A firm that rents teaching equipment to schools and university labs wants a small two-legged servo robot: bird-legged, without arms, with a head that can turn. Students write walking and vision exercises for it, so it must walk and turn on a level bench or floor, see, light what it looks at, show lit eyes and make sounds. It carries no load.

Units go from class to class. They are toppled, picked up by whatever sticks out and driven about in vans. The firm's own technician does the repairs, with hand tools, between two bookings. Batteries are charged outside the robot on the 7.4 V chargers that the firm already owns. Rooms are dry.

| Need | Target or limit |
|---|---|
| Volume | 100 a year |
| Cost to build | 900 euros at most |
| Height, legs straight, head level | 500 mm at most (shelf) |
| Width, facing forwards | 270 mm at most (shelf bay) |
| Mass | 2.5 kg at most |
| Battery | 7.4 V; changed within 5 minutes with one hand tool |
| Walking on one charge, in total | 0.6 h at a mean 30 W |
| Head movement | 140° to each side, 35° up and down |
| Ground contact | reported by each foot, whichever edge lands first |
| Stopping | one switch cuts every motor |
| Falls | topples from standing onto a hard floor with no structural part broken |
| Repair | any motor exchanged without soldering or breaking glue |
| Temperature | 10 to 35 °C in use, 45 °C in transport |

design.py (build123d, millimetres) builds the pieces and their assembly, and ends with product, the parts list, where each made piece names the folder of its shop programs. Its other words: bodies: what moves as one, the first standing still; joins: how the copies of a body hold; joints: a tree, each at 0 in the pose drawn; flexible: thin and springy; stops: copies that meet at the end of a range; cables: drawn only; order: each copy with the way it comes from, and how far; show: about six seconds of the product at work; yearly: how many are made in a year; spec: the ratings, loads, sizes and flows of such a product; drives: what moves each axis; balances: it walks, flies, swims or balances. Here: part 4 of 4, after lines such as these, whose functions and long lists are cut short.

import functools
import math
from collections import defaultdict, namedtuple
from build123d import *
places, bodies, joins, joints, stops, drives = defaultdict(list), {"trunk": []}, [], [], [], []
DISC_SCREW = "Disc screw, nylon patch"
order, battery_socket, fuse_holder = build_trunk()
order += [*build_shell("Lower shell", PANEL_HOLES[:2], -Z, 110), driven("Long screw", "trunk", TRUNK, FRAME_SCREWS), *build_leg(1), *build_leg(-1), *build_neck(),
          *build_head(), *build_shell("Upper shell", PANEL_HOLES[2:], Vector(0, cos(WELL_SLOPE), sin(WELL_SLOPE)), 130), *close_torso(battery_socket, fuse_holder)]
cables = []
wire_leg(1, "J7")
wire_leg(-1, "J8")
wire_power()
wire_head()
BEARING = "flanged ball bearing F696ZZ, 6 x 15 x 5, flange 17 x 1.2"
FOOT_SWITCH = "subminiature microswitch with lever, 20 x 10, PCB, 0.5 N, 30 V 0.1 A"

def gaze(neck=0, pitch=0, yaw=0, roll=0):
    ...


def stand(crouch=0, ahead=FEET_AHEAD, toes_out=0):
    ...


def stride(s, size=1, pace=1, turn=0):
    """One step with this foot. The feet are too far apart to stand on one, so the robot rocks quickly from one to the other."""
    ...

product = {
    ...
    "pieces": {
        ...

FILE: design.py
        "Bearing inner ring": {"bought": BEARING, "material": "bearing steel", "finish": "steel", "grams": 1.1},
        "Bearing pin": {"bought": "parallel pin ISO 2338, 6 h8 x 14", "material": "steel", "finish": "steel", "grams": 3.1},
        "Clip rod": {"bought": "ISO2338 2x28"},
        "Foot switch": {"bought": FOOT_SWITCH, "material": "pbt", "finish": "black plastic", "grams": 1.3},
        "Foot switch pins": {"bought": FOOT_SWITCH, "material": "brass", "finish": "silver-plated", "grams": 0.07},
        "Foot switch lever": {"bought": FOOT_SWITCH, "material": "stainless steel", "finish": "stainless steel", "grams": 0.14},
        "Sole sleeve": {"bought": "spacer sleeve 4 x 3.1 x 4", "material": "brass", "finish": "brass", "grams": 0.17},
        "Battery": {"bought": "lithium polymer battery 2S 7.4 V 3 Ah, 30 A, with protection board and thermistor", "material": "lithium cells in a sleeve", "finish": "black plastic", "grams": 145},
        "Battery socket": {"bought": "XT30U-M socket, 15 A, 30 A peak", "material": "pa66", "finish": "yellow plastic", "grams": 1},
        "Battery plug": {"bought": "XT30U-F plug, 15 A, 30 A peak", "material": "pa66", "finish": "yellow plastic", "grams": 1},
        "Fuse holder": {"bought": "in-line holder for a mini blade fuse, 32 V 20 A, with screw ear", "material": "pa66", "finish": "black plastic", "grams": 4},
        "Fuse": {"bought": "mini blade fuse ISO 8820-3, 32 V 15 A", "material": "pa66", "finish": "blue plastic", "grams": 0.6},
        "Main switch": {"bought": "rectangular rocker switch 31 x 25, cut-out 28.5 x 22, 1-pole, 16 A", "material": "pa66", "finish": "black plastic", "grams": 11},
        "Camera": {"bought": "camera module 25 x 24, 5 MP, CSI", "material": "FR4", "finish": "black plastic", "grams": 3},
        "Computer": {"bought": "single-board computer 65 x 30 with radio, 5 V 2 W (Raspberry Pi Zero 2 W)", "material": "FR4", "finish": "green", "grams": 13},
        "Spot LED": {"bought": "warm white LED on a 20 mm star, 3 V 0.3 W", "material": "aluminium", "finish": "#f3e7b0 plastic", "grams": 1.5},
        "Spot reflector": {"bought": "LED reflector 23.6 x 14, 20 deg", "material": "PC", "finish": "chrome", "grams": 1},
        "Speaker": {"bought": "mylar speaker, 20 across, 32 ohm, 0.25 W", "material": "zinc steel", "finish": "zinc steel", "grams": 2.5},
        "Insert": {"bought": "INSERT M3x5"},
        "Short screw": {"bought": "ISO7380 M3x6", "finish": "blackened steel"},
        DISC_SCREW: {"bought": "ISO7380 M3x6", "finish": "dark grey steel"},
        "Long screw": {"bought": "ISO7380 M3x8", "finish": "blackened steel"},
        "Cap screw": {"bought": "ISO4762 M3x8", "finish": "dark grey steel"},
        "Neck screw": {"bought": "ISO4762 M3x12", "finish": "blackened steel"},
        "Tapping screw": {"bought": "TAPPING 2.2x6.5", "finish": "blackened steel"},
        "Camera screw": {"bought": "TAPPING 2x6", "finish": "blackened steel"},
        "Cable tie": {"bought": "cable tie 2.5 x 100, nylon, 80 N", "material": "pa66", "finish": "black plastic", "grams": 0.15, "flexible": True},
    },
    "bodies": bodies,
    "joins": joins,
    "joints": joints,
    "stops": stops,
    "drives": drives,
    "balances": True,
    "cables": cables,
    "order": order,
    "show": [
        {"light": True, "seconds": 0.2},
        {"move": gaze(15, -15, 85, -15), "seconds": 0.6},
        {"move": gaze(-15, 15, -85, 10), "seconds": 0.9},
        {"move": {**gaze(), **stand()}, "seconds": 0.6},
        {"move": stand(), "seconds": 0.2},
        *stride(1, 0.6, 0.3), *stride(-1, 0.7, 0.7), *stride(1), *stride(-1), *stride(1), *stride(-1, turn=4), *stride(1, turn=8), *stride(-1, turn=8), *stride(1, 0.55, 0.4, 4), *stride(-1, 0.5, 0.4),
        {"move": stand(0, 7), "seconds": 0.2},
        {"move": {**stand(18, 0, 12), **gaze(15, -5)}, "seconds": 0.7},
        {"move": {**stand(0, 0), **gaze()}, "seconds": 0.6},
    ],
    # watts and hours are for walking without a rest, on five sixths of the pack
    "spec": {"grams": 2100, "volts": 7.4, "watts": 30, "run_hours": 0.6},
}
